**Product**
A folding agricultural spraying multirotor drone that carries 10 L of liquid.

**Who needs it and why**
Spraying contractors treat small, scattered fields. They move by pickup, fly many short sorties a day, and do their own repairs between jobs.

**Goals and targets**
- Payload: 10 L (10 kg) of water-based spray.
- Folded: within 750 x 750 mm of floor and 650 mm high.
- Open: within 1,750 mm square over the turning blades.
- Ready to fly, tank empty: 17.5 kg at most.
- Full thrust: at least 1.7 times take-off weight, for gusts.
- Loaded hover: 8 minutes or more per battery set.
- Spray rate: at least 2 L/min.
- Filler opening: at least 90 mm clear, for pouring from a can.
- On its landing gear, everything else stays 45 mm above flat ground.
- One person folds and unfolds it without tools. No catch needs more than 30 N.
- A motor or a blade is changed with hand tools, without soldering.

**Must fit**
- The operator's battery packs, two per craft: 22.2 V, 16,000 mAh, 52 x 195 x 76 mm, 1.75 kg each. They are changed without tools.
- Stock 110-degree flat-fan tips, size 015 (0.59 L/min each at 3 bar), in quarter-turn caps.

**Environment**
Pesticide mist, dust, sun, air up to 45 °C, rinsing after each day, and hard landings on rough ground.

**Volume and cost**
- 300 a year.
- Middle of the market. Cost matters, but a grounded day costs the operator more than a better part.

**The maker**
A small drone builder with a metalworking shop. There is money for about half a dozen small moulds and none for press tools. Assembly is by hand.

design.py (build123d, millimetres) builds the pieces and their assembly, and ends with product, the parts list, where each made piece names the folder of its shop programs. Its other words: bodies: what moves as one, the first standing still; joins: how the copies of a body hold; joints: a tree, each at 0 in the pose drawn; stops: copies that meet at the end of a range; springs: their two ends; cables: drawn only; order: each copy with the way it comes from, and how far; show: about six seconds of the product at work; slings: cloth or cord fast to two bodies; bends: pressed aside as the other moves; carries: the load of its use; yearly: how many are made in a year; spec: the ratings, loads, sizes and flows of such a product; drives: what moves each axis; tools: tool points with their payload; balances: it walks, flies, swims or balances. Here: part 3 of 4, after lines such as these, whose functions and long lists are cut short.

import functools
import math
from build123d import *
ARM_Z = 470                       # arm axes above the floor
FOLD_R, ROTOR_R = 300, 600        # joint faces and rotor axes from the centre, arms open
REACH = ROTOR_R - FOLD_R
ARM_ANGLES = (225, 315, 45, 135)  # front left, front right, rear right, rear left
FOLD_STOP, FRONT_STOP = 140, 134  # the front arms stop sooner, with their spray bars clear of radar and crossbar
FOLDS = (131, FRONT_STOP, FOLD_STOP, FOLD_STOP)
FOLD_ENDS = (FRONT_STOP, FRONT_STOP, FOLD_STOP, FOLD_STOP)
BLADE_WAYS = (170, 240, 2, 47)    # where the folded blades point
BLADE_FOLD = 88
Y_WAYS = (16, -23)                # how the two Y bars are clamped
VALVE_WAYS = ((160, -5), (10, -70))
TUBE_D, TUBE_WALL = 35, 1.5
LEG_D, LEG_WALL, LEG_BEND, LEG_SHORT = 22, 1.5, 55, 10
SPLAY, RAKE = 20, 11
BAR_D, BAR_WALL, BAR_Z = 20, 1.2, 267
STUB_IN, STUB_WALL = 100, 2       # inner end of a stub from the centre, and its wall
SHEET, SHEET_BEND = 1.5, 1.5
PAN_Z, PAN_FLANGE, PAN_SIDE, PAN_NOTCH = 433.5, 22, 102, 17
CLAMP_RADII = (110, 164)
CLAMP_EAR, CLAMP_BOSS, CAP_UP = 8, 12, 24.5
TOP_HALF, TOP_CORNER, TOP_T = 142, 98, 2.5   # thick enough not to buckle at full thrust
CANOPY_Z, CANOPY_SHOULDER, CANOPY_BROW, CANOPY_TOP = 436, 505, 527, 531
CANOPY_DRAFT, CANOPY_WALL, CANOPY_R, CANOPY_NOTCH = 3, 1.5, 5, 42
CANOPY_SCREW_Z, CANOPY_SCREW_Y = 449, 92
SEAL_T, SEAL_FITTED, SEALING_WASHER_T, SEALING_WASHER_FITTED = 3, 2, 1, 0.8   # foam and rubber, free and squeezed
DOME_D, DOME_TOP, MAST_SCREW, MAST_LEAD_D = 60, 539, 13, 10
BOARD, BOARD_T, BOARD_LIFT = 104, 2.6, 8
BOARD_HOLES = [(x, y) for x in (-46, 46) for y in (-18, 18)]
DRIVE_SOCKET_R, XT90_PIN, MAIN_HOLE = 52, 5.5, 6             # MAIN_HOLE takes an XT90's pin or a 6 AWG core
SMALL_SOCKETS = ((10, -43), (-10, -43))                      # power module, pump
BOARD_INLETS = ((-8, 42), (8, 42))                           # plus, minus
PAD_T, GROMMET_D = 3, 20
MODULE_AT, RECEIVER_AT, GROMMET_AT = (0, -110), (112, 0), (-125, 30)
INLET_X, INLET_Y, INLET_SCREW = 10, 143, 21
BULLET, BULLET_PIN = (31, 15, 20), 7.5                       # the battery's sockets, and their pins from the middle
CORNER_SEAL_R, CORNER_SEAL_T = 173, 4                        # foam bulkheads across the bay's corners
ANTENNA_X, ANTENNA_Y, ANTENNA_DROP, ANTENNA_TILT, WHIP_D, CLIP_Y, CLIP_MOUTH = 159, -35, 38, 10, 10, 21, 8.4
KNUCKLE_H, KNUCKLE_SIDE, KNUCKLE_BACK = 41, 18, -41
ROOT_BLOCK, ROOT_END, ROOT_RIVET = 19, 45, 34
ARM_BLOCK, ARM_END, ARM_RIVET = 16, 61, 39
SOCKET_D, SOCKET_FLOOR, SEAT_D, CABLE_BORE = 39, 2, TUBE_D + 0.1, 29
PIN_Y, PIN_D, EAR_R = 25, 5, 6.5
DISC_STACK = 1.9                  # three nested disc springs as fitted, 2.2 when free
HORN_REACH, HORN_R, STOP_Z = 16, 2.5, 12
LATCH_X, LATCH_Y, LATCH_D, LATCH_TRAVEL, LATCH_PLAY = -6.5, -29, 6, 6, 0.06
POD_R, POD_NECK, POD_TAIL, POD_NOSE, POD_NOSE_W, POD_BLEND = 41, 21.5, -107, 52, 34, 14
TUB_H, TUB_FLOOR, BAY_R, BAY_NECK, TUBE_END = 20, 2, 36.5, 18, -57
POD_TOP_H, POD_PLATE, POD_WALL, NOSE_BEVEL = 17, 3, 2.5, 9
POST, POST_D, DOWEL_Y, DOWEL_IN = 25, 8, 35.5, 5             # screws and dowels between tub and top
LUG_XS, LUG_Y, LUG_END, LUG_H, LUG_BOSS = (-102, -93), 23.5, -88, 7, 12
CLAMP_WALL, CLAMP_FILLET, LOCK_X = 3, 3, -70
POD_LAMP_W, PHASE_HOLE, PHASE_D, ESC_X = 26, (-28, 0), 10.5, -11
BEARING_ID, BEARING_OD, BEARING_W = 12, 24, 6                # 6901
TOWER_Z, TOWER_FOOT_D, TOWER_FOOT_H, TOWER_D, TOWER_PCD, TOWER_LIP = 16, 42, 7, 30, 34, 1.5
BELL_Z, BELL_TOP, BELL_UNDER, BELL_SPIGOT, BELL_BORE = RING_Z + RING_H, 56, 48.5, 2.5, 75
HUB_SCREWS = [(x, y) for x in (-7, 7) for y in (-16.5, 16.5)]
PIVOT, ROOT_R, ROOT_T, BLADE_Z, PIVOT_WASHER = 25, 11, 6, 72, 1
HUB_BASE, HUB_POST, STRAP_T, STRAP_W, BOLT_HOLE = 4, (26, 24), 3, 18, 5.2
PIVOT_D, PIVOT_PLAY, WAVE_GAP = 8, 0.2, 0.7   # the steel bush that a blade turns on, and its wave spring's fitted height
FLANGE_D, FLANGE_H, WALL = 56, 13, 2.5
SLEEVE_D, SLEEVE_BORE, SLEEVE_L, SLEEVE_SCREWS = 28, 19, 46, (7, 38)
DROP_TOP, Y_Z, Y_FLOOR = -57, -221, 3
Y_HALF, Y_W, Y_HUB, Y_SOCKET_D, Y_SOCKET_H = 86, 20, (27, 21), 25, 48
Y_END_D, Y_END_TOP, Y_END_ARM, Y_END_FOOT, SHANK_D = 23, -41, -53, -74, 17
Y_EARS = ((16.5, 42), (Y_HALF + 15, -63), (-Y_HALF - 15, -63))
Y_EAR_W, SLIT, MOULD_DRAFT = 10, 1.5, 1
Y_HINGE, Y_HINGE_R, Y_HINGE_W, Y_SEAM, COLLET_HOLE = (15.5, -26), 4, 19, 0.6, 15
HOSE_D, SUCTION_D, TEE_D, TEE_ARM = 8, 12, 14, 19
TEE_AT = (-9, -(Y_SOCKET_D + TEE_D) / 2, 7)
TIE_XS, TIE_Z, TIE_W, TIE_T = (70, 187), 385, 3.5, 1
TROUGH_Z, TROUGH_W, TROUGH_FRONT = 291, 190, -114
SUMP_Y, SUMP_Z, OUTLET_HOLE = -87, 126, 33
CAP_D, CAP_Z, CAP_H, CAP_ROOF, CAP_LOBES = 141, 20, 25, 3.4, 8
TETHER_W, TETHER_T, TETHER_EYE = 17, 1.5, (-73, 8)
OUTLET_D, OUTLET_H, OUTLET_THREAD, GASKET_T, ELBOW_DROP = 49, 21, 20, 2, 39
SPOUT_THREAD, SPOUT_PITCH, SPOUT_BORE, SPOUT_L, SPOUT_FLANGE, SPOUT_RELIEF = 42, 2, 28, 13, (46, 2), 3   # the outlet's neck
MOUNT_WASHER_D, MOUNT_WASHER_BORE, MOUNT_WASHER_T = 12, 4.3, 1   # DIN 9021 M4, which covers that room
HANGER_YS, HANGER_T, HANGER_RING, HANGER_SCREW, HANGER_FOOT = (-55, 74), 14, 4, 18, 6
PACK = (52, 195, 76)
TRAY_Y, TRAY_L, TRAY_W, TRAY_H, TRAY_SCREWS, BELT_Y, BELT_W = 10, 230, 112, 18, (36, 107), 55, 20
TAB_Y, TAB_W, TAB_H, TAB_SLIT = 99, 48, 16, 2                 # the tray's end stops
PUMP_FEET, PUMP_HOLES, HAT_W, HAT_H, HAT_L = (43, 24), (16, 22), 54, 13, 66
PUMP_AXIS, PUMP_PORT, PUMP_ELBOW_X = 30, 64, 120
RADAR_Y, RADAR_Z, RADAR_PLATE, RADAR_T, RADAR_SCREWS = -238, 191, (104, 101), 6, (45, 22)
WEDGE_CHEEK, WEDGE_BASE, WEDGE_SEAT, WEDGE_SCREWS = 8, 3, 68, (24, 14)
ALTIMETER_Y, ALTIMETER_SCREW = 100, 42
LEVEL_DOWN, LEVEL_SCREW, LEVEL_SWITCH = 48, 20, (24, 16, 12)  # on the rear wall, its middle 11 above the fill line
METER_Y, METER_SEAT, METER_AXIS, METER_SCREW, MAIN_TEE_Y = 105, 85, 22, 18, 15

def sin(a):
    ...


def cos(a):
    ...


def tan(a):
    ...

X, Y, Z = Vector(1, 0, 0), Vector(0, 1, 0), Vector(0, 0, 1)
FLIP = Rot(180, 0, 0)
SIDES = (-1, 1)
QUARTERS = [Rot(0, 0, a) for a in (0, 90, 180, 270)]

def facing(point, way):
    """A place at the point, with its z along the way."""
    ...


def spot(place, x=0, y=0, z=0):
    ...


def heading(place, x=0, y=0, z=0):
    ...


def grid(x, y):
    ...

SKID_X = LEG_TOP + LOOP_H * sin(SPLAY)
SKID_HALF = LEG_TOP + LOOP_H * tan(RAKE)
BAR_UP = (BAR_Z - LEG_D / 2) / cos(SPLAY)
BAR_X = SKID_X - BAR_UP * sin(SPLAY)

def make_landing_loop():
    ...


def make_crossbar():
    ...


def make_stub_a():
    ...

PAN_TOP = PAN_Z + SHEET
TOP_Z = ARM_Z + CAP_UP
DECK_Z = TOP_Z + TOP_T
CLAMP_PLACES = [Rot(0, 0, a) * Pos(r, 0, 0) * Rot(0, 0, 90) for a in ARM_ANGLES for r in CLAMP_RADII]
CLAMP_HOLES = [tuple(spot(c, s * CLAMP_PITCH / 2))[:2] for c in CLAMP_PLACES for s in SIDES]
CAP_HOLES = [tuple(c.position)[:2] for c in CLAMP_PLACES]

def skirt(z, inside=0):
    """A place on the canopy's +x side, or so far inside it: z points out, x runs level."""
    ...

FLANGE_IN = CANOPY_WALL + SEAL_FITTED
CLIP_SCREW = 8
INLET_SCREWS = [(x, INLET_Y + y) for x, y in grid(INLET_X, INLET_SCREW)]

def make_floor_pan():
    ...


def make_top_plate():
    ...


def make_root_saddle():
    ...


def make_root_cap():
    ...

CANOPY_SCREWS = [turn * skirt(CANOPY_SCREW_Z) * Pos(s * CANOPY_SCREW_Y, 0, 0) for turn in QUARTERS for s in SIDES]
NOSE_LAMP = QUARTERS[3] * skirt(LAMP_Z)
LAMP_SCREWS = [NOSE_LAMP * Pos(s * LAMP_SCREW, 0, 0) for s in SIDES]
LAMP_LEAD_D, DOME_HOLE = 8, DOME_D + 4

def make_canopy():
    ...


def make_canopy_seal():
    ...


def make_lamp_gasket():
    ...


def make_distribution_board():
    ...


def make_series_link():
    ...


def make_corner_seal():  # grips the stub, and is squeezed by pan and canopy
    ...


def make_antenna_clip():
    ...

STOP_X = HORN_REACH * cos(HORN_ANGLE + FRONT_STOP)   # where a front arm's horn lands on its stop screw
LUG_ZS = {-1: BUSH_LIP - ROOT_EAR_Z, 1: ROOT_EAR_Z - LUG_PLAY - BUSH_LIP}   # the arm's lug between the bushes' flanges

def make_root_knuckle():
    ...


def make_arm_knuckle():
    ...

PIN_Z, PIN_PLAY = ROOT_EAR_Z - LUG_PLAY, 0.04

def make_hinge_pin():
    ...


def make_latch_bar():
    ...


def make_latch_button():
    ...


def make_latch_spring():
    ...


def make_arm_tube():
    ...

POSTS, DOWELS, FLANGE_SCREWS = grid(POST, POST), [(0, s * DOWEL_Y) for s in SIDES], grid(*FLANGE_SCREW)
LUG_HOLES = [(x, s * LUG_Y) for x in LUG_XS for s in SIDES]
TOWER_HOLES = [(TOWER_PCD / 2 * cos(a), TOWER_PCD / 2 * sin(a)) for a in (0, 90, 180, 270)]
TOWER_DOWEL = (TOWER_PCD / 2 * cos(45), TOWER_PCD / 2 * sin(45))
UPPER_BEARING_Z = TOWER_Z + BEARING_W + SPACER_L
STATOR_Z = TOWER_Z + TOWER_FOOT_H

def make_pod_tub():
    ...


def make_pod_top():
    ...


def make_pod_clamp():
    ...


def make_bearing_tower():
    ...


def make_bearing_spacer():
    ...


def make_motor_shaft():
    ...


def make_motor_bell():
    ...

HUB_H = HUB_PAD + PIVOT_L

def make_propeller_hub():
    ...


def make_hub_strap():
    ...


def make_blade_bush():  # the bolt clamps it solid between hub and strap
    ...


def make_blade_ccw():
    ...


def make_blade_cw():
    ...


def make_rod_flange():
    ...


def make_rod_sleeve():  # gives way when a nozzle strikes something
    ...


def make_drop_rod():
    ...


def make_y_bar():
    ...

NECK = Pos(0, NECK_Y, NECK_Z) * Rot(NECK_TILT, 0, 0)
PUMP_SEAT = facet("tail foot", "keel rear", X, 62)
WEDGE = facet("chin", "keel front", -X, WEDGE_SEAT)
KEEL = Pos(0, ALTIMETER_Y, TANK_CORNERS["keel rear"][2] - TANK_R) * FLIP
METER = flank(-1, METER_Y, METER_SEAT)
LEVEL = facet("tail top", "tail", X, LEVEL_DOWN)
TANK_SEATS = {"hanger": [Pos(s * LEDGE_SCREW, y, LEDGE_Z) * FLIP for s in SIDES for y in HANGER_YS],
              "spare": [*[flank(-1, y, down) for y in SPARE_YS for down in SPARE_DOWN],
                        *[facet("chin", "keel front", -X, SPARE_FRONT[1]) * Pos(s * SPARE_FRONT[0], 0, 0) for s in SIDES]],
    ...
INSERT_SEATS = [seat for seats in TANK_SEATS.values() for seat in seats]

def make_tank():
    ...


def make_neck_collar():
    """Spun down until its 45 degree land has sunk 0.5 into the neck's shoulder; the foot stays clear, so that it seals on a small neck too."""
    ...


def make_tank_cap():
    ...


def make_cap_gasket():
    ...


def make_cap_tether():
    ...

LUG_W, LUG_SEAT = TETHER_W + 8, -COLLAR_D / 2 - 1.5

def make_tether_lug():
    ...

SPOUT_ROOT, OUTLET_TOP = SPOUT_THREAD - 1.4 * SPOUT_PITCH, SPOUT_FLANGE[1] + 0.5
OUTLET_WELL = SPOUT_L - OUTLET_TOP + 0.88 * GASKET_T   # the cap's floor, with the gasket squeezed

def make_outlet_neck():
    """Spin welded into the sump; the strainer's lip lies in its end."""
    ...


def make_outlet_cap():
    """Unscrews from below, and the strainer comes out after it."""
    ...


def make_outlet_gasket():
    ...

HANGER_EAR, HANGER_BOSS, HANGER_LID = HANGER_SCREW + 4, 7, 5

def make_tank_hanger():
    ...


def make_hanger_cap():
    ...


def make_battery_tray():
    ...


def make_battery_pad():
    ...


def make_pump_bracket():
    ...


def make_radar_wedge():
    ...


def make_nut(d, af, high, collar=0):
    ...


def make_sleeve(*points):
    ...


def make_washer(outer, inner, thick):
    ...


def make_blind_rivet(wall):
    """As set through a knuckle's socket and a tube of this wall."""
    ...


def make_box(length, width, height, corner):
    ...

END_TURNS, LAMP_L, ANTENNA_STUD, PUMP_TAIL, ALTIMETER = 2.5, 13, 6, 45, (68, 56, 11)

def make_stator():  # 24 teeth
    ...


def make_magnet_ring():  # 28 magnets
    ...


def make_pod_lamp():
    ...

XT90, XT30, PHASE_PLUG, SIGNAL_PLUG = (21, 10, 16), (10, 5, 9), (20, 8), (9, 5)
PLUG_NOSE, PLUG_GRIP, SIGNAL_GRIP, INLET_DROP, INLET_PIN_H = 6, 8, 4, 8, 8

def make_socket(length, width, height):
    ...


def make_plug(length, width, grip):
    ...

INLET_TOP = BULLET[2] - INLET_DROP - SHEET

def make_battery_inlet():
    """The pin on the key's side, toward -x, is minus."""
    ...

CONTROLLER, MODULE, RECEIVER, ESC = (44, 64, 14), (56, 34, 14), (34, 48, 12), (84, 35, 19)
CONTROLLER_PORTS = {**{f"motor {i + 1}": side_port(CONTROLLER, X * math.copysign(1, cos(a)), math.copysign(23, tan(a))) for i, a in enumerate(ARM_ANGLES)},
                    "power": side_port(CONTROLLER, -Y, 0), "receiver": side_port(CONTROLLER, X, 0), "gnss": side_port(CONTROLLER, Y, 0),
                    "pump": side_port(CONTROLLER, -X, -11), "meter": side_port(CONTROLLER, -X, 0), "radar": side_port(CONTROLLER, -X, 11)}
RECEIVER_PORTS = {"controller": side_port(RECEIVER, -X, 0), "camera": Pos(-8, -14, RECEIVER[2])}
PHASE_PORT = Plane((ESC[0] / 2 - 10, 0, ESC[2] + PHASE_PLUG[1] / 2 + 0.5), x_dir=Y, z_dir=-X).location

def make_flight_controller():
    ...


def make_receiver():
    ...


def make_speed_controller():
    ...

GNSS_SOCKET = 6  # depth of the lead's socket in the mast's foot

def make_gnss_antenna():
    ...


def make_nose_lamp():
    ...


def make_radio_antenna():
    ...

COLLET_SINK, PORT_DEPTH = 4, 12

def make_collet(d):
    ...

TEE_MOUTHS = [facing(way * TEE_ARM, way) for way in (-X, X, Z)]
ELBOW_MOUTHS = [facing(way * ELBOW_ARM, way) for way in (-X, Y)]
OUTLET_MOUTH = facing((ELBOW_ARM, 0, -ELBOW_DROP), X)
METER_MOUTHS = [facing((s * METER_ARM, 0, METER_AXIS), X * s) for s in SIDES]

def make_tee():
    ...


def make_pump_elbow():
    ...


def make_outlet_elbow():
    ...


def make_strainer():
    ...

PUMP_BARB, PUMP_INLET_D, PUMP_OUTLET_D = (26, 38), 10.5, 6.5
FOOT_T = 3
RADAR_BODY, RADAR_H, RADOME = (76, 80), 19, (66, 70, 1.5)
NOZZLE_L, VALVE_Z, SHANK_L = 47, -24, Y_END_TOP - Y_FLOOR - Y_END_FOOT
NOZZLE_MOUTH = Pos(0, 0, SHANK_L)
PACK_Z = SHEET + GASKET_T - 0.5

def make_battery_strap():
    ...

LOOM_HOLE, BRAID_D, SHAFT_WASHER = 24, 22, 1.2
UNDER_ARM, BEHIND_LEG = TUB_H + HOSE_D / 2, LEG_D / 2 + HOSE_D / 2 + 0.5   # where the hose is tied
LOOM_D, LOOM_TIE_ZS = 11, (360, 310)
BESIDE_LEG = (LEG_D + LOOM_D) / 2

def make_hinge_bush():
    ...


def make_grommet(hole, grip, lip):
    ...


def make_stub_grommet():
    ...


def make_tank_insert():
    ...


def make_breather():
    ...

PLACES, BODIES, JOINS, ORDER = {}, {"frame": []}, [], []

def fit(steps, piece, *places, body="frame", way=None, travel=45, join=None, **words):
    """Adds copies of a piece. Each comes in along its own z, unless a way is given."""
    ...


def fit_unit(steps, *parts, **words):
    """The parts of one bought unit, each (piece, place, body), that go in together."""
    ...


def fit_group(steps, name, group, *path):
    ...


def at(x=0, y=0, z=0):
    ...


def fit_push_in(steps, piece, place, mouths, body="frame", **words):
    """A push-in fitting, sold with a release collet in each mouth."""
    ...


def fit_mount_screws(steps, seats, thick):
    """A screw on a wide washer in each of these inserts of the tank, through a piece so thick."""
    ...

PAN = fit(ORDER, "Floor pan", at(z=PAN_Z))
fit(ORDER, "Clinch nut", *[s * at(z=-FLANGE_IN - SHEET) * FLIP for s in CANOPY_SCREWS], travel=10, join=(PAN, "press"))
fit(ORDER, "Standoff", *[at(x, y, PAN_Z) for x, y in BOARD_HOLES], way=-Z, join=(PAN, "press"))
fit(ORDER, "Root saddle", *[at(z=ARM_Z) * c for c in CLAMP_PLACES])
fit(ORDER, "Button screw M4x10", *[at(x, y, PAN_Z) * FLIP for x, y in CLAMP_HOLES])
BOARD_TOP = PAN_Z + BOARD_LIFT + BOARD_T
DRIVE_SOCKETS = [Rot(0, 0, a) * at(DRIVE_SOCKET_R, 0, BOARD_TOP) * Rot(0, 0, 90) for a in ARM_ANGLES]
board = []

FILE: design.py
BOARD_COPY = fit(board, "Distribution board", at(z=BOARD_TOP - BOARD_T))
XT90S = fit(board, "Drive socket", *DRIVE_SOCKETS, join=(BOARD_COPY, "solder"))
XT30S = fit(board, "Small socket", *[at(x, y, BOARD_TOP) for x, y in SMALL_SOCKETS], join=(BOARD_COPY, "solder"))
fit_group(ORDER, "board", board, Z * 60)
fit(ORDER, "Button screw M3x6", *[at(x, y, BOARD_TOP) for x, y in BOARD_HOLES])
for unit, place, under in (("Flight controller", at(z=BOARD_TOP), BOARD_COPY), ("Power module", at(*MODULE_AT, PAN_TOP), PAN),
                           ("Receiver", at(*RECEIVER_AT, PAN_TOP), PAN)):
    for s in SIDES:
        pad = fit(ORDER, "Damping pad", place * (at(s * 14) if unit == "Power module" else at(0, s * 14)), join=(under, "glue"))
        JOINS.append([f"{unit}-1", pad, "glue"])
    fit(ORDER, unit, place * at(z=PAD_T))
# The inlets face opposite ways: the link joins the left one's minus to the right one's plus, and either pack fits either inlet.
INLETS = [at(s * INLET_X, INLET_Y, PAN_TOP) * Rot(0, 0, 90 * s) for s in SIDES]
INLET_COPIES = fit(ORDER, "Battery inlet", *INLETS)
fit(ORDER, "Button screw M3x6", *[at(x, y, PAN_Z) * FLIP for x, y in INLET_SCREWS])
LINK = fit(ORDER, "Series link", at(0, INLET_Y + BULLET_PIN, PAN_TOP + INLET_TOP))
JOINS += [[LINK, inlet, "solder"] for inlet in INLET_COPIES]
fit(ORDER, "Floor grommet", at(*GROMMET_AT, PAN_Z), join=(PAN, "snap"))
for s in SIDES:
    clip = fit(ORDER, "Antenna clip", at(s * ANTENNA_X, CLIP_Y, PAN_Z), way=-Z)
    fit(ORDER, "Tapping screw 2.9x9.5", *[at(s * ANTENNA_X, CLIP_Y + t * CLIP_SCREW, PAN_TOP) for t in SIDES])
    fit(ORDER, "Radio antenna", at(s * ANTENNA_X, ANTENNA_Y, PAN_Z), way=-Z, join=(clip, "snap"))
    fit(ORDER, "Antenna nut", at(s * ANTENNA_X, ANTENNA_Y, PAN_TOP))

# ---------------------------------------------------------------- the two landing frames, TIG welded, and their clamps
LOOPS = {s: Rot(0, 0, 90 - 90 * s) * Plane((SKID_X, 0, LEG_D / 2), x_dir=Y, z_dir=(cos(SPLAY), 0, sin(SPLAY))).location for s in SIDES}
STUBS = [Rot(0, 0, a) * at(z=ARM_Z) for a in ARM_ANGLES]
STUB_COPIES, LOOP_COPIES, BAR_COPIES = {}, {}, {}
for s, arms in ((-1, (0, 3)), (1, (1, 2))):
    frame, plane = [], LOOPS[s]
    LOOP_COPIES[s] = fit(frame, "Landing loop", plane)
    BAR_COPIES[s] = fit(frame, "Crossbar", plane * at(0, BAR_UP), join=(LOOP_COPIES[s], "weld"),
                        path=[list(heading(plane, y=-70)), list(heading(plane, z=40))])
    for i in arms:
        STUB_COPIES[i] = fit(frame, "Stub A", STUBS[i], way=heading(plane, y=1), join=(LOOP_COPIES[s], "weld"))
    for i in arms:
        fit(frame, "Corner seal", STUBS[i] * Plane.YZ.offset(CORNER_SEAL_R).location, way=heading(STUBS[i], -1), travel=90, join=(STUB_COPIES[i], "press"))
        fit(frame, "Stub grommet", STUBS[i] * facing(X * STUB_IN, -X), join=(STUB_COPIES[i], "press"))
    fit_group(ORDER, f"landing frame {LOOP_COPIES[s][-1]}", frame, Z * 60, X * s * 200)
for k, place in enumerate(CLAMP_PLACES):
    fit(ORDER, "Root cap", at(z=ARM_Z) * place, join=(STUB_COPIES[k // len(CLAMP_RADII)], "clamp"))
fit(ORDER, "Cap screw M4x16", *[at(x, y, ARM_Z + CLAMP_EAR) for x, y in CLAMP_HOLES])

# ---------------------------------------------------------------- tank, built up and hung between the crossbars
for s in SIDES:
    for y in HANGER_YS:
        place = at(s * BAR_X, y, BAR_Z) * Rot(0, 0, 90 - 90 * s)
        fit(ORDER, "Tank hanger", place, way=X * -s)
        fit(ORDER, "Hanger cap", place, way=X * s, join=(BAR_COPIES[s], "clamp"))
        fit(ORDER, "Cap screw M3x12", *[place * facing((HANGER_LID, 0, t * HANGER_SCREW), X) for t in SIDES])
tank = []
TANK = fit(tank, "Tank", at())
fit(tank, "Neck collar", NECK, join=(TANK, "weld"))  # spin welded
# The knurled inserts are melted in after moulding
fit(tank, "Tank insert", *INSERT_SEATS, travel=15, join=(TANK, "press"))
SPOUT = at(0, SUMP_Y, SUMP_Z)
fit(tank, "Outlet neck", SPOUT, way=-Z, join=(TANK, "weld"))  # spin welded
fit(tank, "Strainer", SPOUT * at(z=-SPOUT_L), way=-Z)
OUTLET = SPOUT * at(z=-OUTLET_TOP)
fit(tank, "Outlet gasket", OUTLET * at(z=-OUTLET_WELL), way=-Z)
fit(tank, "Outlet cap", OUTLET, way=-Z)
ELBOW = OUTLET * at(z=-OUTLET_H)
fit_push_in(tank, "Outlet elbow", ELBOW, [OUTLET_MOUTH], way=-Z)
pump, HAT = [], PUMP_SEAT

PUMP = HAT * at(z=HAT_H)
fit(pump, "Pump bracket", HAT)
fit(pump, "Pump", PUMP)
fit(pump, "Button screw M4x8", *[PUMP * at(x, y, -SHEET) * FLIP for x, y in grid(*PUMP_HOLES)])
fit_group(tank, "pump", pump, heading(PUMP, z=60))
fit_mount_screws(tank, TANK_SEATS["pump"], SHEET)
fit(tank, "Suction pipe", PUMP * facing((PUMP_BARB[0], PUMP_PORT, PUMP_AXIS), X), join=("Pump-1", "press"))
PUMP_ELBOW = Pos(spot(PUMP, PUMP_ELBOW_X, PUMP_PORT, PUMP_AXIS)) * Rot(-150, 0, 0)
fit(tank, "Inlet clamp", PUMP * facing((PUMP_BARB[0] + 2, PUMP_PORT, PUMP_AXIS), X), travel=90, join=("Suction pipe-1", "clamp"))
fit(tank, "Outlet clamp", PUMP * facing((-PUMP_BARB[0] - 2, PUMP_PORT, PUMP_AXIS), -X), travel=15)  # crimped on the delivery hose
# The elbow's collet grips the pipe with its teeth and an O-ring seals it
JOINS.append([fit_push_in(tank, "Pump elbow", PUMP_ELBOW, ELBOW_MOUTHS, way=X), "Suction pipe-1", "press"])
fit_push_in(tank, "Flow meter", METER, METER_MOUTHS)
fit(tank, "Height radar", KEEL)
fit(tank, "Level switch", LEVEL)
fit_mount_screws(tank, TANK_SEATS["meter"] + TANK_SEATS["altimeter"] + TANK_SEATS["level"], FOOT_T)
RADAR = Plane((0, RADAR_Y, RADAR_Z), x_dir=X, z_dir=-Y).location
wedge = []
fit(wedge, "Radar wedge", at())
# The knurled inserts are melted in
fit(wedge, "Heat-set insert", *[RADAR * at(x, y) for x, y in grid(*RADAR_SCREWS)], join=("Radar wedge-1", "press"))
fit_group(tank, "radar wedge", wedge, heading(WEDGE, z=80))
fit_mount_screws(tank, TANK_SEATS["wedge"], WEDGE_BASE)
fit_unit(tank, ("Obstacle radar", RADAR, "frame"), ("Radome", RADAR * at(z=RADAR_H - RADOME[2]), "frame"), travel=90)
fit(tank, "Cap screw M3x10", *[RADAR * at(x, y, RADAR_T) for x, y in grid(*RADAR_SCREWS)])
TRAY = at(0, TRAY_Y, TROUGH_Z)
fit(tank, "Battery tray", TRAY, travel=70)
fit_mount_screws(tank, TANK_SEATS["tray"], SHEET)
fit(tank, "Battery pad", TRAY * at(z=SHEET), travel=70, join=("Battery tray-1", "glue"))
fit(tank, "Tether lug", NECK, way=heading(NECK, y=-1))
fit(tank, "Tapping screw 2.9x6.5", NECK * facing((0, LUG_SEAT, TETHER_EYE[1]), -Y))
lid = []
fit(lid, "Tank cap", NECK * at(z=CAP_Z), body="filler cap")
fit(lid, "Cap gasket", NECK * at(z=CAP_Z + CAP_H - CAP_ROOF - SEAL_T), body="filler cap", way=heading(NECK, z=-1), join=("Tank cap-1", "press"))
fit_group(tank, "cap", lid, heading(NECK, z=40))
fit(tank, "Cap tether", NECK, way=heading(NECK, y=-1), travel=130)
fit(tank, "Breather", NECK * at(z=CAP_Z + CAP_H), body="filler cap")
fit(tank, "Cap screw M3x30", NECK * facing((LUG_W / 2, *TETHER_EYE), X))
fit(tank, "Locknut M3", NECK * facing((-LUG_W / 2, *TETHER_EYE), -X))
fit_group(ORDER, "tank", tank, Z * 17, Y * -560)
fit(ORDER, "Button screw M4x14", *[seat * at(z=HANGER_FOOT) for seat in TANK_SEATS["hanger"]])
MAIN_TEE = Plane((-BAR_X, MAIN_TEE_Y, BAR_Z - (BAR_D + TEE_D) / 2), x_dir=Y, z_dir=-Z).location
fit_push_in(ORDER, "Tee", MAIN_TEE, TEE_MOUTHS)
for s in SIDES:
    tie = fit(ORDER, "Crossbar tie", Plane((-BAR_X, MAIN_TEE_Y + s * 12, BAR_Z), x_dir=-Z, z_dir=Y).location, join=("Tee-1", "tie"), in_place="tied")
    JOINS.append([tie, BAR_COPIES[-1], "tie"])


def on_leg(side, end, z, toward):
    """A place on a front (end -1) or rear leg: z runs up the leg, x points to what is tied to it."""
    up, toward = (z - LEG_D / 2) / cos(SPLAY), Vector(toward)
    axis = heading(LOOPS[side], -end * side * sin(RAKE), cos(RAKE))
    return Plane(spot(LOOPS[side], end * side * (SKID_HALF - up * tan(RAKE)), up), x_dir=toward - axis * toward.dot(axis), z_dir=axis).location


LEG_TIES = {s: on_leg(s, -1, TIE_Z, heading(stub, -0.5, -0.87)) for s, stub in zip(SIDES, STUBS)}
LOOM_TIES = [on_leg(-1, 1, z, -Y) for z in LOOM_TIE_ZS]
for s in SIDES:
    fit(ORDER, "Leg tie", LEG_TIES[s], join=(LOOP_COPIES[s], "tie"), in_place="tied")
fit(ORDER, "Loom tie", *LOOM_TIES, join=(LOOP_COPIES[-1], "tie"), in_place="tied")

# ---------------------------------------------------------------- root knuckles
def rivet(steps, piece, place, knuckle, body="frame"):
    """Two blind rivets lock a bonded tube in its socket, and leave the bore to the loom."""
    fit(steps, piece, *[place * facing(Z * s * SOCKET_D / 2, Z * s) for s in SIDES], body=body, travel=15, join=(knuckle, "stake"))


ROOTS = [place * at(FOLD_R) for place in STUBS]
for i, root in enumerate(ROOTS):
    knuckle, latch = [], f"latch {i + 1}"
    half = fit(knuckle, "Root knuckle", root, join=(STUB_COPIES[i], "glue"))
    if FOLD_ENDS[i] == FRONT_STOP:
        fit(knuckle, "Stop screw", root * facing((STOP_X, KNUCKLE_SIDE, STOP_Z), Y), travel=12)
    fit(knuckle, "Latch bar", root * at(LATCH_X, LATCH_Y), body=latch)
    fit(knuckle, "Latch spring", root * facing((LATCH_X, KNUCKLE_BACK, 0), -Y))
    fit(knuckle, "Latch button", root * facing((LATCH_X, LATCH_Y - LATCH_D / 2, 0), -Y), body=latch)
    fit_group(ORDER, f"root knuckle {i + 1}", knuckle, heading(root, 50))
    rivet(ORDER, "Root rivet", root * at(-ROOT_RIVET), half)

# ---------------------------------------------------------------- arms with their motors and drop rods
ARMS = [root * at(0, PIN_Y) * Rot(0, 0, fold) * at(0, -PIN_Y) for root, fold in zip(ROOTS, FOLDS)]
PODS = [arm * at(REACH) for arm in ARMS]
ROTORS = [Pos(pod.position) * Rot(0, 0, way - 90) for pod, way in zip(PODS, BLADE_WAYS)]
Y_BARS = [Pos(spot(pod, z=Y_Z)) * Rot(0, 0, way) for pod, way in zip(PODS, Y_WAYS)]
PILLAR, WASHER_T = TUB_H + FLANGE_H, 0.5
LOOM_SLEEVES, SLINGS = dict(zip(FOLDS, ("Left loom braid", "Right loom braid", "Rear loom braid"))), []
for i, (arm, pod, rotor) in enumerate(zip(ARMS, PODS, ROTORS)):
    n, body, spinning, sprays = i + 1, f"arm {i + 1}", f"rotor {i + 1}", i < len(Y_BARS)
    motor, bell, housing, steps = [], [], [], []
    tower = fit(motor, "Bearing tower", pod * at(z=TOWER_Z), body=body)
    for z in (UPPER_BEARING_Z, TOWER_Z):
        outer, inner = fit_unit(motor, ("Bearing outer ring", pod * at(z=z), body), ("Bearing inner ring", pod * at(z=z), spinning), way=-Z)
        # The inner rings are a push fit, held by the balls, the wave washer and the end screw
        JOINS += [[outer, tower, "press"], [inner, f"Motor shaft-{n}", "press"]]
        if z == UPPER_BEARING_Z:
            fit(motor, "Bearing spacer", pod * at(z=TOWER_Z + BEARING_W), body=body, way=-Z)
    fit(motor, "Stator dowel", pod * at(*TOWER_DOWEL, TOWER_Z), body=body, join=(tower, "press"))
    fit(motor, "Stator", pod * at(z=STATOR_Z), body=body, join=(tower, "glue"))
    lid = []
    top = fit(lid, "Pod top", pod, body=body)
    fit(lid, "Phase grommet", pod * at(*PHASE_HOLE, POD_TOP_H - POD_PLATE), body=body, join=(top, "snap"))
    fit_group(motor, f"pod top {n}", lid, Z * -45)
    fit(motor, "Cap screw M3x8", *[pod * at(x, y, POD_TOP_H - POD_PLATE) * FLIP for x, y in TOWER_HOLES], body=body)
    fit(motor, "Wave spring", pod * at(z=UPPER_BEARING_Z + BEARING_W), body=spinning)
    crown = fit(bell, "Motor bell", rotor, body=spinning)
    fit(bell, "Motor shaft", rotor * at(z=TOWER_Z), body=spinning, join=(crown, "press"))
    fit(bell, "Magnet ring", rotor, body=spinning, way=-Z, join=(crown, "glue"))
    fit_group(motor, f"bell {n}", bell, Z * 50)
    fit(motor, "Shaft washer", rotor * at(z=TOWER_Z) * FLIP, body=spinning)
    fit(motor, "Button screw M5x10", rotor * at(z=TOWER_Z - SHAFT_WASHER) * FLIP, body=spinning)  # it carries thrust, not torque

    tub = fit(housing, "Pod tub", pod, body=body)
    fit(housing, "Pod dowel", *[pod * at(x, y, -DOWEL_IN) for x, y in DOWELS], body=body, join=(tub, "press"))
    esc = fit(housing, "Speed controller", pod * at(ESC_X, 0, TUB_FLOOR - TUB_H), body=body, join=(tub, "glue"))
    fit(housing, "Green lamp" if sprays else "Red lamp", pod * at(POD_NOSE + 2, 0, TUB_FLOOR - TUB_H), body=body, join=(tub, "glue"))
    # Held by its contacts, simplified; the phase wires' loop lets the motor stand 50 mm off while it is plugged in.
    fit(housing, "Phase plug", pod * at(ESC_X, 0, TUB_FLOOR - TUB_H) * PHASE_PORT, body=body, travel=10, join=(esc, "press"))
    fit_group(housing, f"motor {n}", motor, Z * 30)
    fit(housing, "Cap screw M3x25", *[pod * at(x, y, -TUB_H) * FLIP for x, y in POSTS], body=body)
    if sprays:
        flange = fit(housing, "Rod flange", pod * at(z=-TUB_H), body=body, way=-Z)
        fit(housing, "Washer M3", *[pod * at(x, y, -PILLAR) * FLIP for x, y in FLANGE_SCREWS], body=body, travel=10)
        fit(housing, "Cap screw M3x20", *[pod * at(x, y, -PILLAR - WASHER_T) * FLIP for x, y in FLANGE_SCREWS], body=body)

    knuckle = fit(steps, "Arm knuckle", arm, body=body)
    fit(steps, "Hinge bush", *[arm * facing((0, PIN_Y, LUG_ZS[s]), Z * s) for s in SIDES], body=body, travel=12, join=(knuckle, "press"))
    tube = fit(steps, "Arm tube", arm, body=body, way=heading(arm, 1), travel=60, join=(knuckle, "glue"))
    rivet(steps, "Arm rivet", arm * at(ARM_RIVET), knuckle, body)
    fit_group(steps, f"pod {n}", housing, heading(pod, 60))
    fit(steps, "Pod clamp", pod, body=body, join=(tube, "clamp"))
    fit(steps, "Cap screw M3x12", *[pod * at(x, y, LUG_H - 1) for x, y in LUG_HOLES], body=body)
    fit(steps, "Button screw M3x5", pod * at(LOCK_X, 0, TUBE_D / 2 + CLAMP_WALL), body=body)
    if sprays:
        y_bar, spray = Y_BARS[i], []
        sleeve = fit(steps, "Rod sleeve", pod * at(z=-PILLAR), body=body, way=-Z, join=(flange, "press"))
        drop = fit(steps, "Drop rod", pod * at(z=DROP_TOP), body=body, way=-Z, join=(sleeve, "press"))
        fit(steps, "Tapping screw 2.9x9.5", *[pod * facing((0, -SLEEVE_D / 2, -PILLAR - z), -Y) for z in SLEEVE_SCREWS], body=body)
        fork = fit(spray, "Y bar", y_bar, body=body, join=(drop, "clamp"))
        for s, valve in zip(SIDES, VALVE_WAYS[i]):
            place = Pos(spot(y_bar, s * Y_HALF, 0, Y_END_FOOT)) * Rot(0, 0, valve)
            nozzle, *_ = fit_unit(spray, ("Nozzle body", place, body), ("Nozzle body collet", place * NOZZLE_MOUTH, body),
                                  ("Nozzle cap", place * at(z=-NOZZLE_L) * Rot(0, 0, -45), body), way=-Z)
            JOINS.append([nozzle, fork, "clamp"])
        fit(spray, "Tapping screw 2.9x9.5", *[y_bar * facing((s * Y_HINGE[0], -Y_HINGE_W / 2, Y_HINGE[1]), -Y) for s in SIDES], body=body, travel=15)
        fit_group(steps, f"Y bar {n}", spray, Z * -55)
        ear = Y_EAR_W / 2
        fit(steps, "Cap screw M3x16", *[y_bar * facing((x, -ear, z), -Y) for x, z in Y_EARS], body=body)
        fit(steps, "Locknut M3", *[y_bar * facing((x, ear, z), Y) for x, z in Y_EARS], body=body, travel=10)
        tee = fit_push_in(steps, "Tee", y_bar * at(*TEE_AT), TEE_MOUTHS, body, way=heading(y_bar, y=-1))
        tie = fit(steps, "Tee tie", y_bar * at(z=TEE_AT[2] + 11) * Rot(0, 0, math.degrees(math.atan2(TEE_AT[1], TEE_AT[0]))), body=body,
                  join=(tee, "tie"), in_place="tied")
        JOINS.append([tie, fork, "tie"])
        fit(steps, "Arm tie", *[arm * Plane(X * x, x_dir=-Z, z_dir=X).location for x in TIE_XS], body=body, join=(tube, "tie"), in_place="tied")
    fit_group(ORDER, f"arm {n}", steps, heading(ROOTS[i], 160, 160))
    # The braid's cuffs are glued. As the arm opens, the braid swells from 22 to 29 mm in the stub and so takes up its 60 mm of arc,
    # and the wires slide through it into their bights in the centre body.
    braid = fit(ORDER, LOOM_SLEEVES[FOLDS[i]], ROOTS[i], join=(STUB_COPIES[i], "glue"), in_place="threaded")
    JOINS.append([braid, knuckle, "glue"])
    SLINGS.append([braid, "frame", body])
    fit(ORDER, "Hinge pin", ROOTS[i] * at(0, PIN_Y, PIN_Z), travel=55)
    under_ear = ROOTS[i] * facing((0, PIN_Y, -KNUCKLE_H / 2), -Z)
    fit(ORDER, "Fold spring", under_ear, travel=12)
    fit(ORDER, "Locknut M4", under_ear * at(z=DISC_STACK), travel=12)

# ---------------------------------------------------------------- the looms are plugged in, then the body is closed
# The plugs are held by their spring contacts
for piece, sockets, places, high in (("Drive plug", XT90S, DRIVE_SOCKETS, XT90[2]), ("Small plug", XT30S, PLACES["Small socket"], XT30[2])):
    for socket, place in zip(sockets, places):
        fit(ORDER, piece, place * at(z=high), join=(socket, "press"))
CONTROLLER_AT, RECEIVER_PLACE = PLACES["Flight controller"][0], PLACES["Receiver"][0]
for unit, place, ports in (("Flight controller-1", CONTROLLER_AT, CONTROLLER_PORTS), ("Receiver-1", RECEIVER_PLACE, RECEIVER_PORTS)):
    fit(ORDER, "Signal plug", *[place * mouth for mouth in ports.values()], travel=8, join=(unit, "press"))
deck = []
DECK = fit(deck, "Top plate", at(z=TOP_Z))
fit(deck, "Mast grommet", at(z=DECK_Z) * FLIP, join=(DECK, "snap"))
fit(deck, "GNSS antenna", at(z=DECK_Z))
fit(deck, "Button screw M3x6", *[at(s * MAST_SCREW, 0, TOP_Z) * FLIP for s in SIDES])
fit_group(ORDER, "top plate", deck, Z * 40)
fit(ORDER, "Button screw M4x8", *[at(x, y, DECK_Z) for x, y in CAP_HOLES])
# Foam closes the bay all round: strips on the four flanges, and a bulkhead inside each notch. It drains through the floor grommet.
fit(ORDER, "Canopy seal", *[turn * skirt(CANOPY_SCREW_Z, FLANGE_IN) for turn in QUARTERS], travel=10, join=(PAN, "glue"))
canopy = []
CANOPY = fit(canopy, "Canopy", at())
fit(canopy, "Dome grommet", at(z=CANOPY_TOP) * FLIP, join=(CANOPY, "snap"))
fit(canopy, "Lamp gasket", NOSE_LAMP)
fit(canopy, "Nose lamp", NOSE_LAMP * at(z=SEAL_FITTED))
fit(canopy, "Button screw M3x8", *[s * at(z=-CANOPY_WALL) * FLIP for s in LAMP_SCREWS])
fit_group(ORDER, "canopy", canopy, Z * 120)
fit(ORDER, "Sealing washer", *CANOPY_SCREWS, travel=10)
fit(ORDER, "Button screw M3x8", *[s * at(z=SEALING_WASHER_FITTED) for s in CANOPY_SCREWS], travel=9)  # driven with the arms open

# ---------------------------------------------------------------- propellers and battery
BLADE_PIVOTS = []
for i, rotor in enumerate(ROTORS):
    spinning, hand = f"rotor {i + 1}", -1 if i % 2 else 1
    fit(ORDER, "Propeller hub", rotor * at(z=BELL_TOP), body=spinning)
    fit(ORDER, "Cap screw M3x10", *[rotor * at(x, y, BELL_TOP + HUB_BASE) for x, y in HUB_SCREWS], body=spinning)
    for s in (-hand, hand):  # the blade whose trailing edge lies under the other goes on first
        pivot = rotor * at(s * PIVOT, 0, BLADE_Z)
        name = f"blade {i + 1}{'a' if s > 0 else 'b'}"
        fit(ORDER, "Blade bush", pivot * at(z=-ROOT_T / 2 - PIVOT_WASHER), body=spinning)
        fit(ORDER, "Blade washer", pivot * at(z=-ROOT_T / 2 - PIVOT_WASHER), body=spinning)
        copy = fit(ORDER, "Blade CCW" if hand > 0 else "Blade CW", pivot * Rot(0, 0, 90 - s * (90 - BLADE_FOLD)), body=name)
        washer = fit(ORDER, "Blade spring", pivot * at(z=ROOT_T / 2), body=spinning)
        BLADE_PIVOTS.append((i, s, name, pivot.position, washer, copy))
    fit(ORDER, "Hub strap", rotor * at(z=BELL_TOP + HUB_H), body=spinning)
    fit(ORDER, "Cap screw M5x20", *[rotor * at(s * PIVOT, 0, BELL_TOP + HUB_H + STRAP_T) for s in SIDES], body=spinning)
PACKS = fit(ORDER, "Battery pack", *[TRAY * at(s * PACK[0] / 2, 0, PACK_Z) for s in SIDES], path=[[0, 0, TAB_H], [0, 330, 0]])
for belt in fit(ORDER, "Battery strap", *[TRAY * at(0, s * BELT_Y) for s in SIDES], join=("Battery tray-1", "tie"), in_place="tied"):
    JOINS += [[belt, pack, "tie"] for pack in PACKS]
BATTERY_PLUG_GRIP = 16
for inlet, place in zip(INLET_COPIES, INLETS):  # held by their contacts like the drives' plugs
    fit(ORDER, "Battery plug", place * at(z=-SHEET - INLET_DROP) * FLIP, travel=15, join=(inlet, "press"))


# ================================================================ cables and hoses
def run(body, r, *corners):
    """Points of a cable that lies on one body: straight from corner to corner, bent to the radius r."""
    corners = [Vector(c) for c in corners]
    ways = [(b - a).normalized() for a, b in zip(corners, corners[1:])]
    points = [(corners[0], ways[0])]
    for corner, a, b in zip(corners[1:], ways, ways[1:]):
        back = r * tan(a.get_angle(b) / 2)
        middle = corner + (b - a).normalized() * (math.hypot(r, back) - r)
        points += [(corner - a * back, a), (middle, (a + b).normalized()), (corner + b * back, b)][::1 if back > r / 3 else 2]
    return [[body, point, way] for point, way in points + [(corners[-1], ways[-1])]]


def cable(d, finish, *corners, body="frame", bend=3.5, then=()):
    CABLES.append({"d": d, "finish": finish, "through": run(body, bend * d, *corners) + list(then)})


def spots(place, *points):
    return [spot(place, *point) for point in points]


def port(mouth, out):
    """From the hose's stop in a push-in port to a corner so far outside it."""
    return spots(mouth, (0, 0, -PORT_DEPTH), (0, 0, out))


CABLES = []
RED, DARK, CLEAR_HOSE = "#c8281e rubber", "black rubber", "clear"
MAIN_D, ARM_D, PHASE_WIRE, PAIR_D, SIGNAL_D, COAX_D = 8, 4.5, 3, 4, 3, 2   # 6, 12 and 14 AWG silicone wire, twin 18 AWG, multicore, RG178
UNIT_Z = PAN_TOP + PAD_T + 7


def plugged(name, out):
    """From a plug in the flight controller to a corner so far outside it."""
    return spots(CONTROLLER_AT * CONTROLLER_PORTS[name], (0, 0, SIGNAL_GRIP), (0, 0, out))


# each pack to its plug; plus and minus then run side by side, low over the floor and far from the compass, to the board
for s, inlet, pad in zip(SIDES, INLETS, BOARD_INLETS):
    for t in SIDES:
        pin, x, z = spot(inlet, t * BULLET_PIN), s * (20 - 6 * s * t), 42 - 6 * s * t
        cable(MAIN_D, RED if t > 0 else DARK, *spots(TRAY, (x, PACK[1] / 2, z), (x, pin.Y + 22, z)), (pin.X, pin.Y, PAN_Z - 52),
              (pin.X, pin.Y, PAN_Z - INLET_DROP - BATTERY_PLUG_GRIP), bend=3.1)
    high = PAN_TOP + INLET_TOP + INLET_PIN_H / 2 + 0.5
    cable(MAIN_D, RED if s < 0 else DARK, (s * INLET_X, INLET_Y - BULLET_PIN - MAIN_HOLE / 2, high), (s * INLET_X, INLET_Y - 20, high),
          (s * MAIN_D / 2, INLET_Y - 42, high), (s * MAIN_D / 2, pad[1] + 30, high), (pad[0], pad[1] + 10, BOARD_TOP + MAIN_D / 2),
          (*pad, BOARD_TOP + MAIN_D / 2))

# The looms: a bight in the centre body that takes 60 mm more when the arm is open, then one above the other through the fold,
# so that all three wires are alike in length, and along the tube to the speed controller.
BIGHT, LOOM_ZS, PHASE_Z = (83, 40), (4.8, 0, -4), TUB_FLOOR - TUB_H + PHASE_PORT.position.Z
for i, (root, arm, pod) in enumerate(zip(STUBS, ARMS, PODS)):
    body = f"arm {i + 1}"

    def outer(z, d):
        return run(body, 3.5 * d, *spots(arm, (2, 0, z), (ARM_END, 0, z)), *spots(pod, (POD_TAIL, 0, z - 8), (ESC_X - ESC[0] / 2, 0, z - 8)))
    plug_top = BOARD_TOP + XT90[2] + PLUG_GRIP - ARM_Z
    for s, z in zip(SIDES, LOOM_ZS):
        high = plug_top + 15 + z
        cable(ARM_D, DARK, *spots(root, (DRIVE_SOCKET_R, s * XT90_PIN, plug_top), (DRIVE_SOCKET_R, s * XT90_PIN, high), (DRIVE_SOCKET_R, BIGHT[1], high),
                                  (*BIGHT, z + 7), (BIGHT[0], 0, z), (FOLD_R - 2, 0, z)), bend=3.1, then=outer(z, ARM_D))
    z = LOOM_ZS[2]
    cable(SIGNAL_D, DARK, *plugged(f"motor {i + 1}", 18), *spots(root, (DRIVE_SOCKET_R + 4, -28 if i % 2 == 0 else 30, z - 6)),
          *spots(root, *[(BIGHT[0] - 2, -32 if i % 2 == 0 else 34, z - 2), (BIGHT[0], 0, z), (FOLD_R - 2, 0, z)]), bend=3.2, then=outer(z, SIGNAL_D))
    back = ESC_X + PHASE_PORT.position.X - PLUG_GRIP
    for k, (u, v) in zip((-1, 0, 1), ((-2, 0), (1, 1.7), (1, -1.7))):  # the phase wires' loop lies on the controller
        x, y, z = PHASE_HOLE[0] + u, PHASE_HOLE[1] + v, PHASE_Z + k * PHASE_WIRE
        cable(PHASE_WIRE, DARK, *spots(pod, (x, y, STATOR_Z - END_TURNS), (x, y, z), (-16, 28, z), (back - 12, 28, z), (back - 12, 6 * k, z),
                                       (back, 6 * k, PHASE_Z)), body=body, bend=3.1)
    cable(SIGNAL_D, DARK, *spots(pod, (ESC_X + ESC[0] / 2, 0, -10), (POD_NOSE + 2 - LAMP_L, 0, -10)), body=body)

# avionics
SMALL_TOP, MODULE_TOP = BOARD_TOP + XT30[2] + PLUG_GRIP, PAN_TOP + PAD_T + MODULE[2]
(x, y), rx = SMALL_SOCKETS[0], RECEIVER_AT[0]
cable(PAIR_D, RED, (x, y, SMALL_TOP), (x, y, SMALL_TOP + 16), (x, MODULE_AT[1], SMALL_TOP + 16), (x, MODULE_AT[1], MODULE_TOP))
cable(SIGNAL_D, DARK, *plugged("power", 26), (0, -80, UNIT_Z), (0, MODULE_AT[1] + MODULE[1] / 2, UNIT_Z))
cable(SIGNAL_D, DARK, *plugged("receiver", 36), *spots(RECEIVER_PLACE * RECEIVER_PORTS["controller"], (0, 0, 16), (0, 0, SIGNAL_GRIP)))
cable(SIGNAL_D, DARK, *plugged("gnss", 16), (0, 48, TOP_Z - 15), (0, 0, TOP_Z - 15), (0, 0, DECK_Z + GNSS_SOCKET))
# the camera's lead lies in a loop on the top plate, so that the canopy can be lifted clear before it is unplugged
CAMERA_PLUG, ON_DECK = spot(RECEIVER_PLACE * RECEIVER_PORTS["camera"], z=SIGNAL_GRIP), DECK_Z + 6
cable(SIGNAL_D, DARK, *spots(NOSE_LAMP, (0, 0, SEAL_FITTED), (0, 0, -15)), (-20, -152, ON_DECK), (-70, -110, ON_DECK), (-60, -45, ON_DECK), (40, -60, ON_DECK),
      (CAMERA_PLUG.X, CAMERA_PLUG.Y, ON_DECK + 4), CAMERA_PLUG)
ANTENNA_TOP = PAN_Z + ANTENNA_STUD
cable(COAX_D, DARK, (rx + RECEIVER[0] / 2, -12, UNIT_Z), (140, -12, UNIT_Z), (ANTENNA_X, ANTENNA_Y, UNIT_Z + 9), (ANTENNA_X, ANTENNA_Y, ANTENNA_TOP))
cable(COAX_D, DARK, (rx - RECEIVER[0] / 2, -14, UNIT_Z - 3), (76, -14, UNIT_Z - 3), (58, -60, PAN_TOP + 3), (-64, -60, PAN_TOP + 3),
      (-120, ANTENNA_Y, UNIT_Z + 5), (-ANTENNA_X, ANTENNA_Y, UNIT_Z + 5), (-ANTENNA_X, ANTENNA_Y, ANTENNA_TOP))


def down_the_leg(u, v):
    """One of the four cables that leave through the floor and are tied to the left rear leg."""
    x, y = GROMMET_AT[0] + u, GROMMET_AT[1] + v
    return [(x, y, ARM_Z - 5 - 2 * u), (x, y, PAN_Z - 24 + v), spot(LOOM_TIES[0], BESIDE_LEG - v, u, 30 + v), spot(LOOM_TIES[1], BESIDE_LEG - v, u, -14)]


APART = 2.1
PUMP_END = [spots(PUMP, (u, -PUMP_TAIL - 26, PUMP_AXIS), (u, -PUMP_TAIL, PUMP_AXIS)) for u in (-8, 8)]
x, y = SMALL_SOCKETS[1]
cable(PAIR_D, DARK, (x, y, SMALL_TOP), (x, y, SMALL_TOP + 22), (-70, 0, SMALL_TOP + 22), *down_the_leg(-APART, APART),
      (-182, 165, 262), (-100, 222, 250), *PUMP_END[0])

for name, (u, v), rest in (
        ("pump", (APART, APART), [(-176, 165, 268), (-98, 226, 256), *PUMP_END[1]]),
        ("meter", (-APART, -APART), [(-192, 152, 250), (-176, 140, 200), *spots(METER, (0, 0, METER_AXIS + 34), (0, 0, METER_AXIS + 10))]),
        ("radar", (APART, -APART), [(-195, 140, 230), (-166, 100, 202), (-146, 40, 193), (-140, -120, 190),
                                    *spots(RADAR, (-66, -8, 12), (-RADAR_BODY[0] / 2, -8, 12))])):
    cable(SIGNAL_D, DARK, *plugged(name, 48), *down_the_leg(u, v), *rest)
KEEL_Z = KEEL.position.Z
cable(SIGNAL_D, DARK, *spots(RADAR, (14, -RADAR_BODY[1] / 2, 12), (14, -56, 12)), (56, -160, KEEL_Z - 8), (66, -80, KEEL_Z - 5), (20, 40, KEEL_Z - 7),
      (20, ALTIMETER_Y - ALTIMETER[1] / 2, KEEL_Z - 7))
# the level switch's lead is spliced into the pump's signal lead at the pump's tail
cable(SIGNAL_D, DARK, spot(LEVEL, 4, LEVEL_SWITCH[1] / 2, LEVEL_SWITCH[2] / 2), *spots(PUMP, (4, -PUMP_TAIL - 10, 14), (4, -PUMP_TAIL, 14)))

# the liquid's way: strainer, pump, flow meter, tee, and on each front arm a tee and two nozzles
cable(SUCTION_D, CLEAR_HOSE, *port(ELBOW * OUTLET_MOUTH, 112), *port(PUMP_ELBOW * ELBOW_MOUTHS[1], 85)[::-1], bend=7)
METER_IN, METER_OUT = sorted((METER * mouth for mouth in METER_MOUTHS), key=lambda mouth: -mouth.position.Y)
TEE_OUT = sorted((MAIN_TEE * mouth for mouth in TEE_MOUTHS[:2]), key=lambda mouth: mouth.position.Y)
cable(HOSE_D, CLEAR_HOSE, *spots(PUMP, (-PUMP_BARB[0], PUMP_PORT, PUMP_AXIS), (-95, PUMP_PORT, PUMP_AXIS)), *port(METER_IN, 30)[::-1])
cable(HOSE_D, CLEAR_HOSE, *port(METER_OUT, 35), *port(MAIN_TEE * TEE_MOUTHS[2], 42)[::-1])
RISERS = ([*port(TEE_OUT[0], 12), (-224, -56, 240), (-208, -105, 238), (-180, -146, 240), (-186, -146, 310)],
          [*port(TEE_OUT[1], 30), (-170, 62, 165), (-85, 40, 132), (75, 20, 132), (165, -60, 196), (196, -135, 226), (164, -170, 300)])
for i, (s, arm, y_bar) in enumerate(zip(SIDES, ARMS, Y_BARS)):
    body, tee = f"arm {i + 1}", y_bar * at(*TEE_AT)
    above = spot(tee, z=-Y_Z - TEE_AT[2] - 48)
    cable(HOSE_D, CLEAR_HOSE, *RISERS[i], *spots(LEG_TIES[s], (BEHIND_LEG, 0, -16), (BEHIND_LEG, 0, 36)), spot(STUBS[i], 250, 5 * s - 24, -48),
          then=run(body, 6 * HOSE_D, *spots(arm, (TIE_XS[0] - 4, 0, -UNDER_ARM), (TIE_XS[1] + 16, 0, -UNDER_ARM)), above, spot(tee, z=TEE_ARM - PORT_DEPTH)))
    for t, mouth in zip(SIDES, TEE_MOUTHS):
        out, over = (14, 10) if (i, t) == (1, -1) else (36 + 9 * t, 26)  # one hose ducks under the crossbar
        cable(HOSE_D, CLEAR_HOSE, *port(tee * mouth, out), *spots(y_bar, (t * Y_HALF, 0, Y_END_TOP + over), (t * Y_HALF, 0, Y_END_TOP - Y_FLOOR - PORT_DEPTH)),
              body=body)

if __name__ == "__main__":
    assembly = Compound(children=[
        *[place * make_landing_loop() for place in PLACES["Landing loop"]],  # Landing loop
        *[place * make_crossbar() for place in PLACES["Crossbar"]],  # Crossbar
        *[place * make_stub_a() for place in PLACES["Stub A"]],  # Stub A
        *[place * make_floor_pan() for place in PLACES["Floor pan"]],  # Floor pan
        *[place * make_top_plate() for place in PLACES["Top plate"]],  # Top plate
        *[place * make_root_saddle() for place in PLACES["Root saddle"]],  # Root saddle
        *[place * make_root_cap() for place in PLACES["Root cap"]],  # Root cap
        *[place * make_canopy() for place in PLACES["Canopy"]],  # Canopy
        *[place * make_canopy_seal() for place in PLACES["Canopy seal"]],  # Canopy seal
        *[place * make_corner_seal() for place in PLACES["Corner seal"]],  # Corner seal
        *[place * make_distribution_board() for place in PLACES["Distribution board"]],  # Distribution board
        *[place * make_series_link() for place in PLACES["Series link"]],  # Series link
        *[place * make_lamp_gasket() for place in PLACES["Lamp gasket"]],  # Lamp gasket
        *[place * make_antenna_clip() for place in PLACES["Antenna clip"]],  # Antenna clip
        *[place * make_root_knuckle() for place in PLACES["Root knuckle"]],  # Root knuckle
        *[place * make_arm_knuckle() for place in PLACES["Arm knuckle"]],  # Arm knuckle
        *[place * make_hinge_pin() for place in PLACES["Hinge pin"]],  # Hinge pin
        *[place * make_latch_bar() for place in PLACES["Latch bar"]],  # Latch bar
        *[place * make_latch_button() for place in PLACES["Latch button"]],  # Latch button
        *[place * make_latch_spring() for place in PLACES["Latch spring"]],  # Latch spring
        *[place * make_pod_tub() for place in PLACES["Pod tub"]],  # Pod tub
        *[place * make_pod_top() for place in PLACES["Pod top"]],  # Pod top
        *[place * make_pod_clamp() for place in PLACES["Pod clamp"]],  # Pod clamp
        *[place * make_bearing_tower() for place in PLACES["Bearing tower"]],  # Bearing tower
        *[place * make_bearing_spacer() for place in PLACES["Bearing spacer"]],  # Bearing spacer
        *[place * make_motor_shaft() for place in PLACES["Motor shaft"]],  # Motor shaft
        *[place * make_motor_bell() for place in PLACES["Motor bell"]],  # Motor bell
        *[place * make_propeller_hub() for place in PLACES["Propeller hub"]],  # Propeller hub
        *[place * make_hub_strap() for place in PLACES["Hub strap"]],  # Hub strap
        *[place * make_blade_bush() for place in PLACES["Blade bush"]],  # Blade bush
        *[place * make_blade_ccw() for place in PLACES["Blade CCW"]],  # Blade CCW
        *[place * make_blade_cw() for place in PLACES["Blade CW"]],  # Blade CW
        *[place * make_rod_flange() for place in PLACES["Rod flange"]],  # Rod flange
        *[place * make_rod_sleeve() for place in PLACES["Rod sleeve"]],  # Rod sleeve
        *[place * make_drop_rod() for place in PLACES["Drop rod"]],  # Drop rod
        *[place * make_y_bar() for place in PLACES["Y bar"]],  # Y bar
        *[place * make_tank() for place in PLACES["Tank"]],  # Tank
        *[place * make_neck_collar() for place in PLACES["Neck collar"]],  # Neck collar
        *[place * make_tank_cap() for place in PLACES["Tank cap"]],  # Tank cap
        *[place * make_cap_gasket() for place in PLACES["Cap gasket"]],  # Cap gasket
        *[place * make_cap_tether() for place in PLACES["Cap tether"]],  # Cap tether
        *[place * make_tether_lug() for place in PLACES["Tether lug"]],  # Tether lug
        *[place * make_outlet_neck() for place in PLACES["Outlet neck"]],  # Outlet neck
        *[place * make_outlet_cap() for place in PLACES["Outlet cap"]],  # Outlet cap
        *[place * make_outlet_gasket() for place in PLACES["Outlet gasket"]],  # Outlet gasket
        *[place * make_tank_hanger() for place in PLACES["Tank hanger"]],  # Tank hanger
        *[place * make_hanger_cap() for place in PLACES["Hanger cap"]],  # Hanger cap
        *[place * make_battery_tray() for place in PLACES["Battery tray"]],  # Battery tray
        *[place * make_battery_pad() for place in PLACES["Battery pad"]],  # Battery pad
        *[place * make_pump_bracket() for place in PLACES["Pump bracket"]],  # Pump bracket
        *[place * make_radar_wedge() for place in PLACES["Radar wedge"]],  # Radar wedge
        *[place * make_arm_tube() for place in PLACES["Arm tube"]],  # Arm tube
        *[place * make_stator() for place in PLACES["Stator"]],  # Stator
        *[place * make_magnet_ring() for place in PLACES["Magnet ring"]],  # Magnet ring
        *[place * make_washer(BEARING_OD, 15.9, BEARING_W) for place in PLACES["Bearing outer ring"]],  # Bearing outer ring
        *[place * make_washer(15.8, BEARING_ID, BEARING_W) for place in PLACES["Bearing inner ring"]],  # Bearing inner ring
        *[place * make_washer(15.8, BEARING_ID + 0.2, BELL_UNDER - UPPER_BEARING_Z - BEARING_W) for place in PLACES["Wave spring"]],  # Wave spring
        *[place * make_washer(15, 5.3, SHAFT_WASHER) for place in PLACES["Shaft washer"]],  # Shaft washer
        *[place * make_sleeve((0, 0), (1.5, 0), (1.5, 10), (0, 10)) for place in PLACES["Stator dowel"]],  # Stator dowel
        *[place * make_sleeve((0, 0), (1.5, 0), (1.5, 10), (0, 10)) for place in PLACES["Pod dowel"]],  # Pod dowel
        *[place * make_speed_controller() for place in PLACES["Speed controller"]],  # Speed controller
        *[place * make_plug(*PHASE_PLUG, PLUG_GRIP) for place in PLACES["Phase plug"]],  # Phase plug
        *[place * make_pod_lamp() for place in PLACES["Green lamp"]],  # Green lamp
        *[place * make_pod_lamp() for place in PLACES["Red lamp"]],  # Red lamp
        *[place * make_washer(20, 8.4, PIVOT_WASHER) for place in PLACES["Blade washer"]],  # Blade washer
        *[place * make_washer(13, 8.4, WAVE_GAP) for place in PLACES["Blade spring"]],  # Blade spring
        *[place * make_washer(12, 4.2, DISC_STACK) for place in PLACES["Fold spring"]],  # Fold spring
        *[place * make_washer(7, 3.2, SEALING_WASHER_T) for place in PLACES["Sealing washer"]],  # Sealing washer
        *[place * make_hinge_bush() for place in PLACES["Hinge bush"]],  # Hinge bush
        *[place * make_blind_rivet(STUB_WALL) for place in PLACES["Root rivet"]],  # Root rivet
        *[place * make_blind_rivet(TUBE_WALL) for place in PLACES["Arm rivet"]],  # Arm rivet
        *[place * make_flight_controller() for place in PLACES["Flight controller"]],  # Flight controller
        *[place * make_box(*MODULE, 3) for place in PLACES["Power module"]],  # Power module
        *[place * make_receiver() for place in PLACES["Receiver"]],  # Receiver
        *[place * make_box(24, 24, PAD_T, 1) for place in PLACES["Damping pad"]],  # Damping pad
        *[place * make_gnss_antenna() for place in PLACES["GNSS antenna"]],  # GNSS antenna
        *[place * make_nose_lamp() for place in PLACES["Nose lamp"]],  # Nose lamp
        *[place * make_radio_antenna() for place in PLACES["Radio antenna"]],  # Radio antenna
        *[place * make_nut(6, 10, 3) for place in PLACES["Antenna nut"]],  # Antenna nut
        *[place * make_socket(*XT90) for place in PLACES["Drive socket"]],  # Drive socket
        *[place * make_plug(*XT90[:2], PLUG_GRIP) for place in PLACES["Drive plug"]],  # Drive plug
        *[place * make_socket(*XT30) for place in PLACES["Small socket"]],  # Small socket
        *[place * make_plug(*XT30[:2], PLUG_GRIP) for place in PLACES["Small plug"]],  # Small plug
        *[place * make_plug(*SIGNAL_PLUG, SIGNAL_GRIP) for place in PLACES["Signal plug"]],  # Signal plug
        *[place * make_battery_inlet() for place in PLACES["Battery inlet"]],  # Battery inlet
        *[place * make_plug(*BULLET[:2], BATTERY_PLUG_GRIP) for place in PLACES["Battery plug"]],  # Battery plug
        *[place * make_box(*PACK, 4) for place in PLACES["Battery pack"]],  # Battery pack
        *[place * make_battery_strap() for place in PLACES["Battery strap"]],  # Battery strap
        *[place * make_grommet(GROMMET_D, SHEET, 2) for place in PLACES["Floor grommet"]],  # Floor grommet
        *[place * make_grommet(PHASE_D, POD_PLATE, 1.2) for place in PLACES["Phase grommet"]],  # Phase grommet
        *[place * make_grommet(MAST_LEAD_D, TOP_T, 1.5) for place in PLACES["Mast grommet"]],  # Mast grommet
        *[place * make_grommet(DOME_HOLE, CANOPY_WALL, 2.5) for place in PLACES["Dome grommet"]],  # Dome grommet
        *[place * make_stub_grommet() for place in PLACES["Stub grommet"]],  # Stub grommet
        *[place * make_tank_insert() for place in PLACES["Tank insert"]],  # Tank insert
        *[place * make_washer(MOUNT_WASHER_D, MOUNT_WASHER_BORE, MOUNT_WASHER_T) for place in PLACES["Mount washer"]],  # Mount washer
        *[place * make_breather() for place in PLACES["Breather"]],  # Breather
        *[place * make_strainer() for place in PLACES["Strainer"]],  # Strainer
        *[place * make_outlet_elbow() for place in PLACES["Outlet elbow"]],  # Outlet elbow
        *[place * make_pump_elbow() for place in PLACES["Pump elbow"]],  # Pump elbow
        *[place * make_tee() for place in PLACES["Tee"]],  # Tee
        *[place * make_collet(HOSE_D) for place in PLACES["Tee collet"]],  # Tee collet
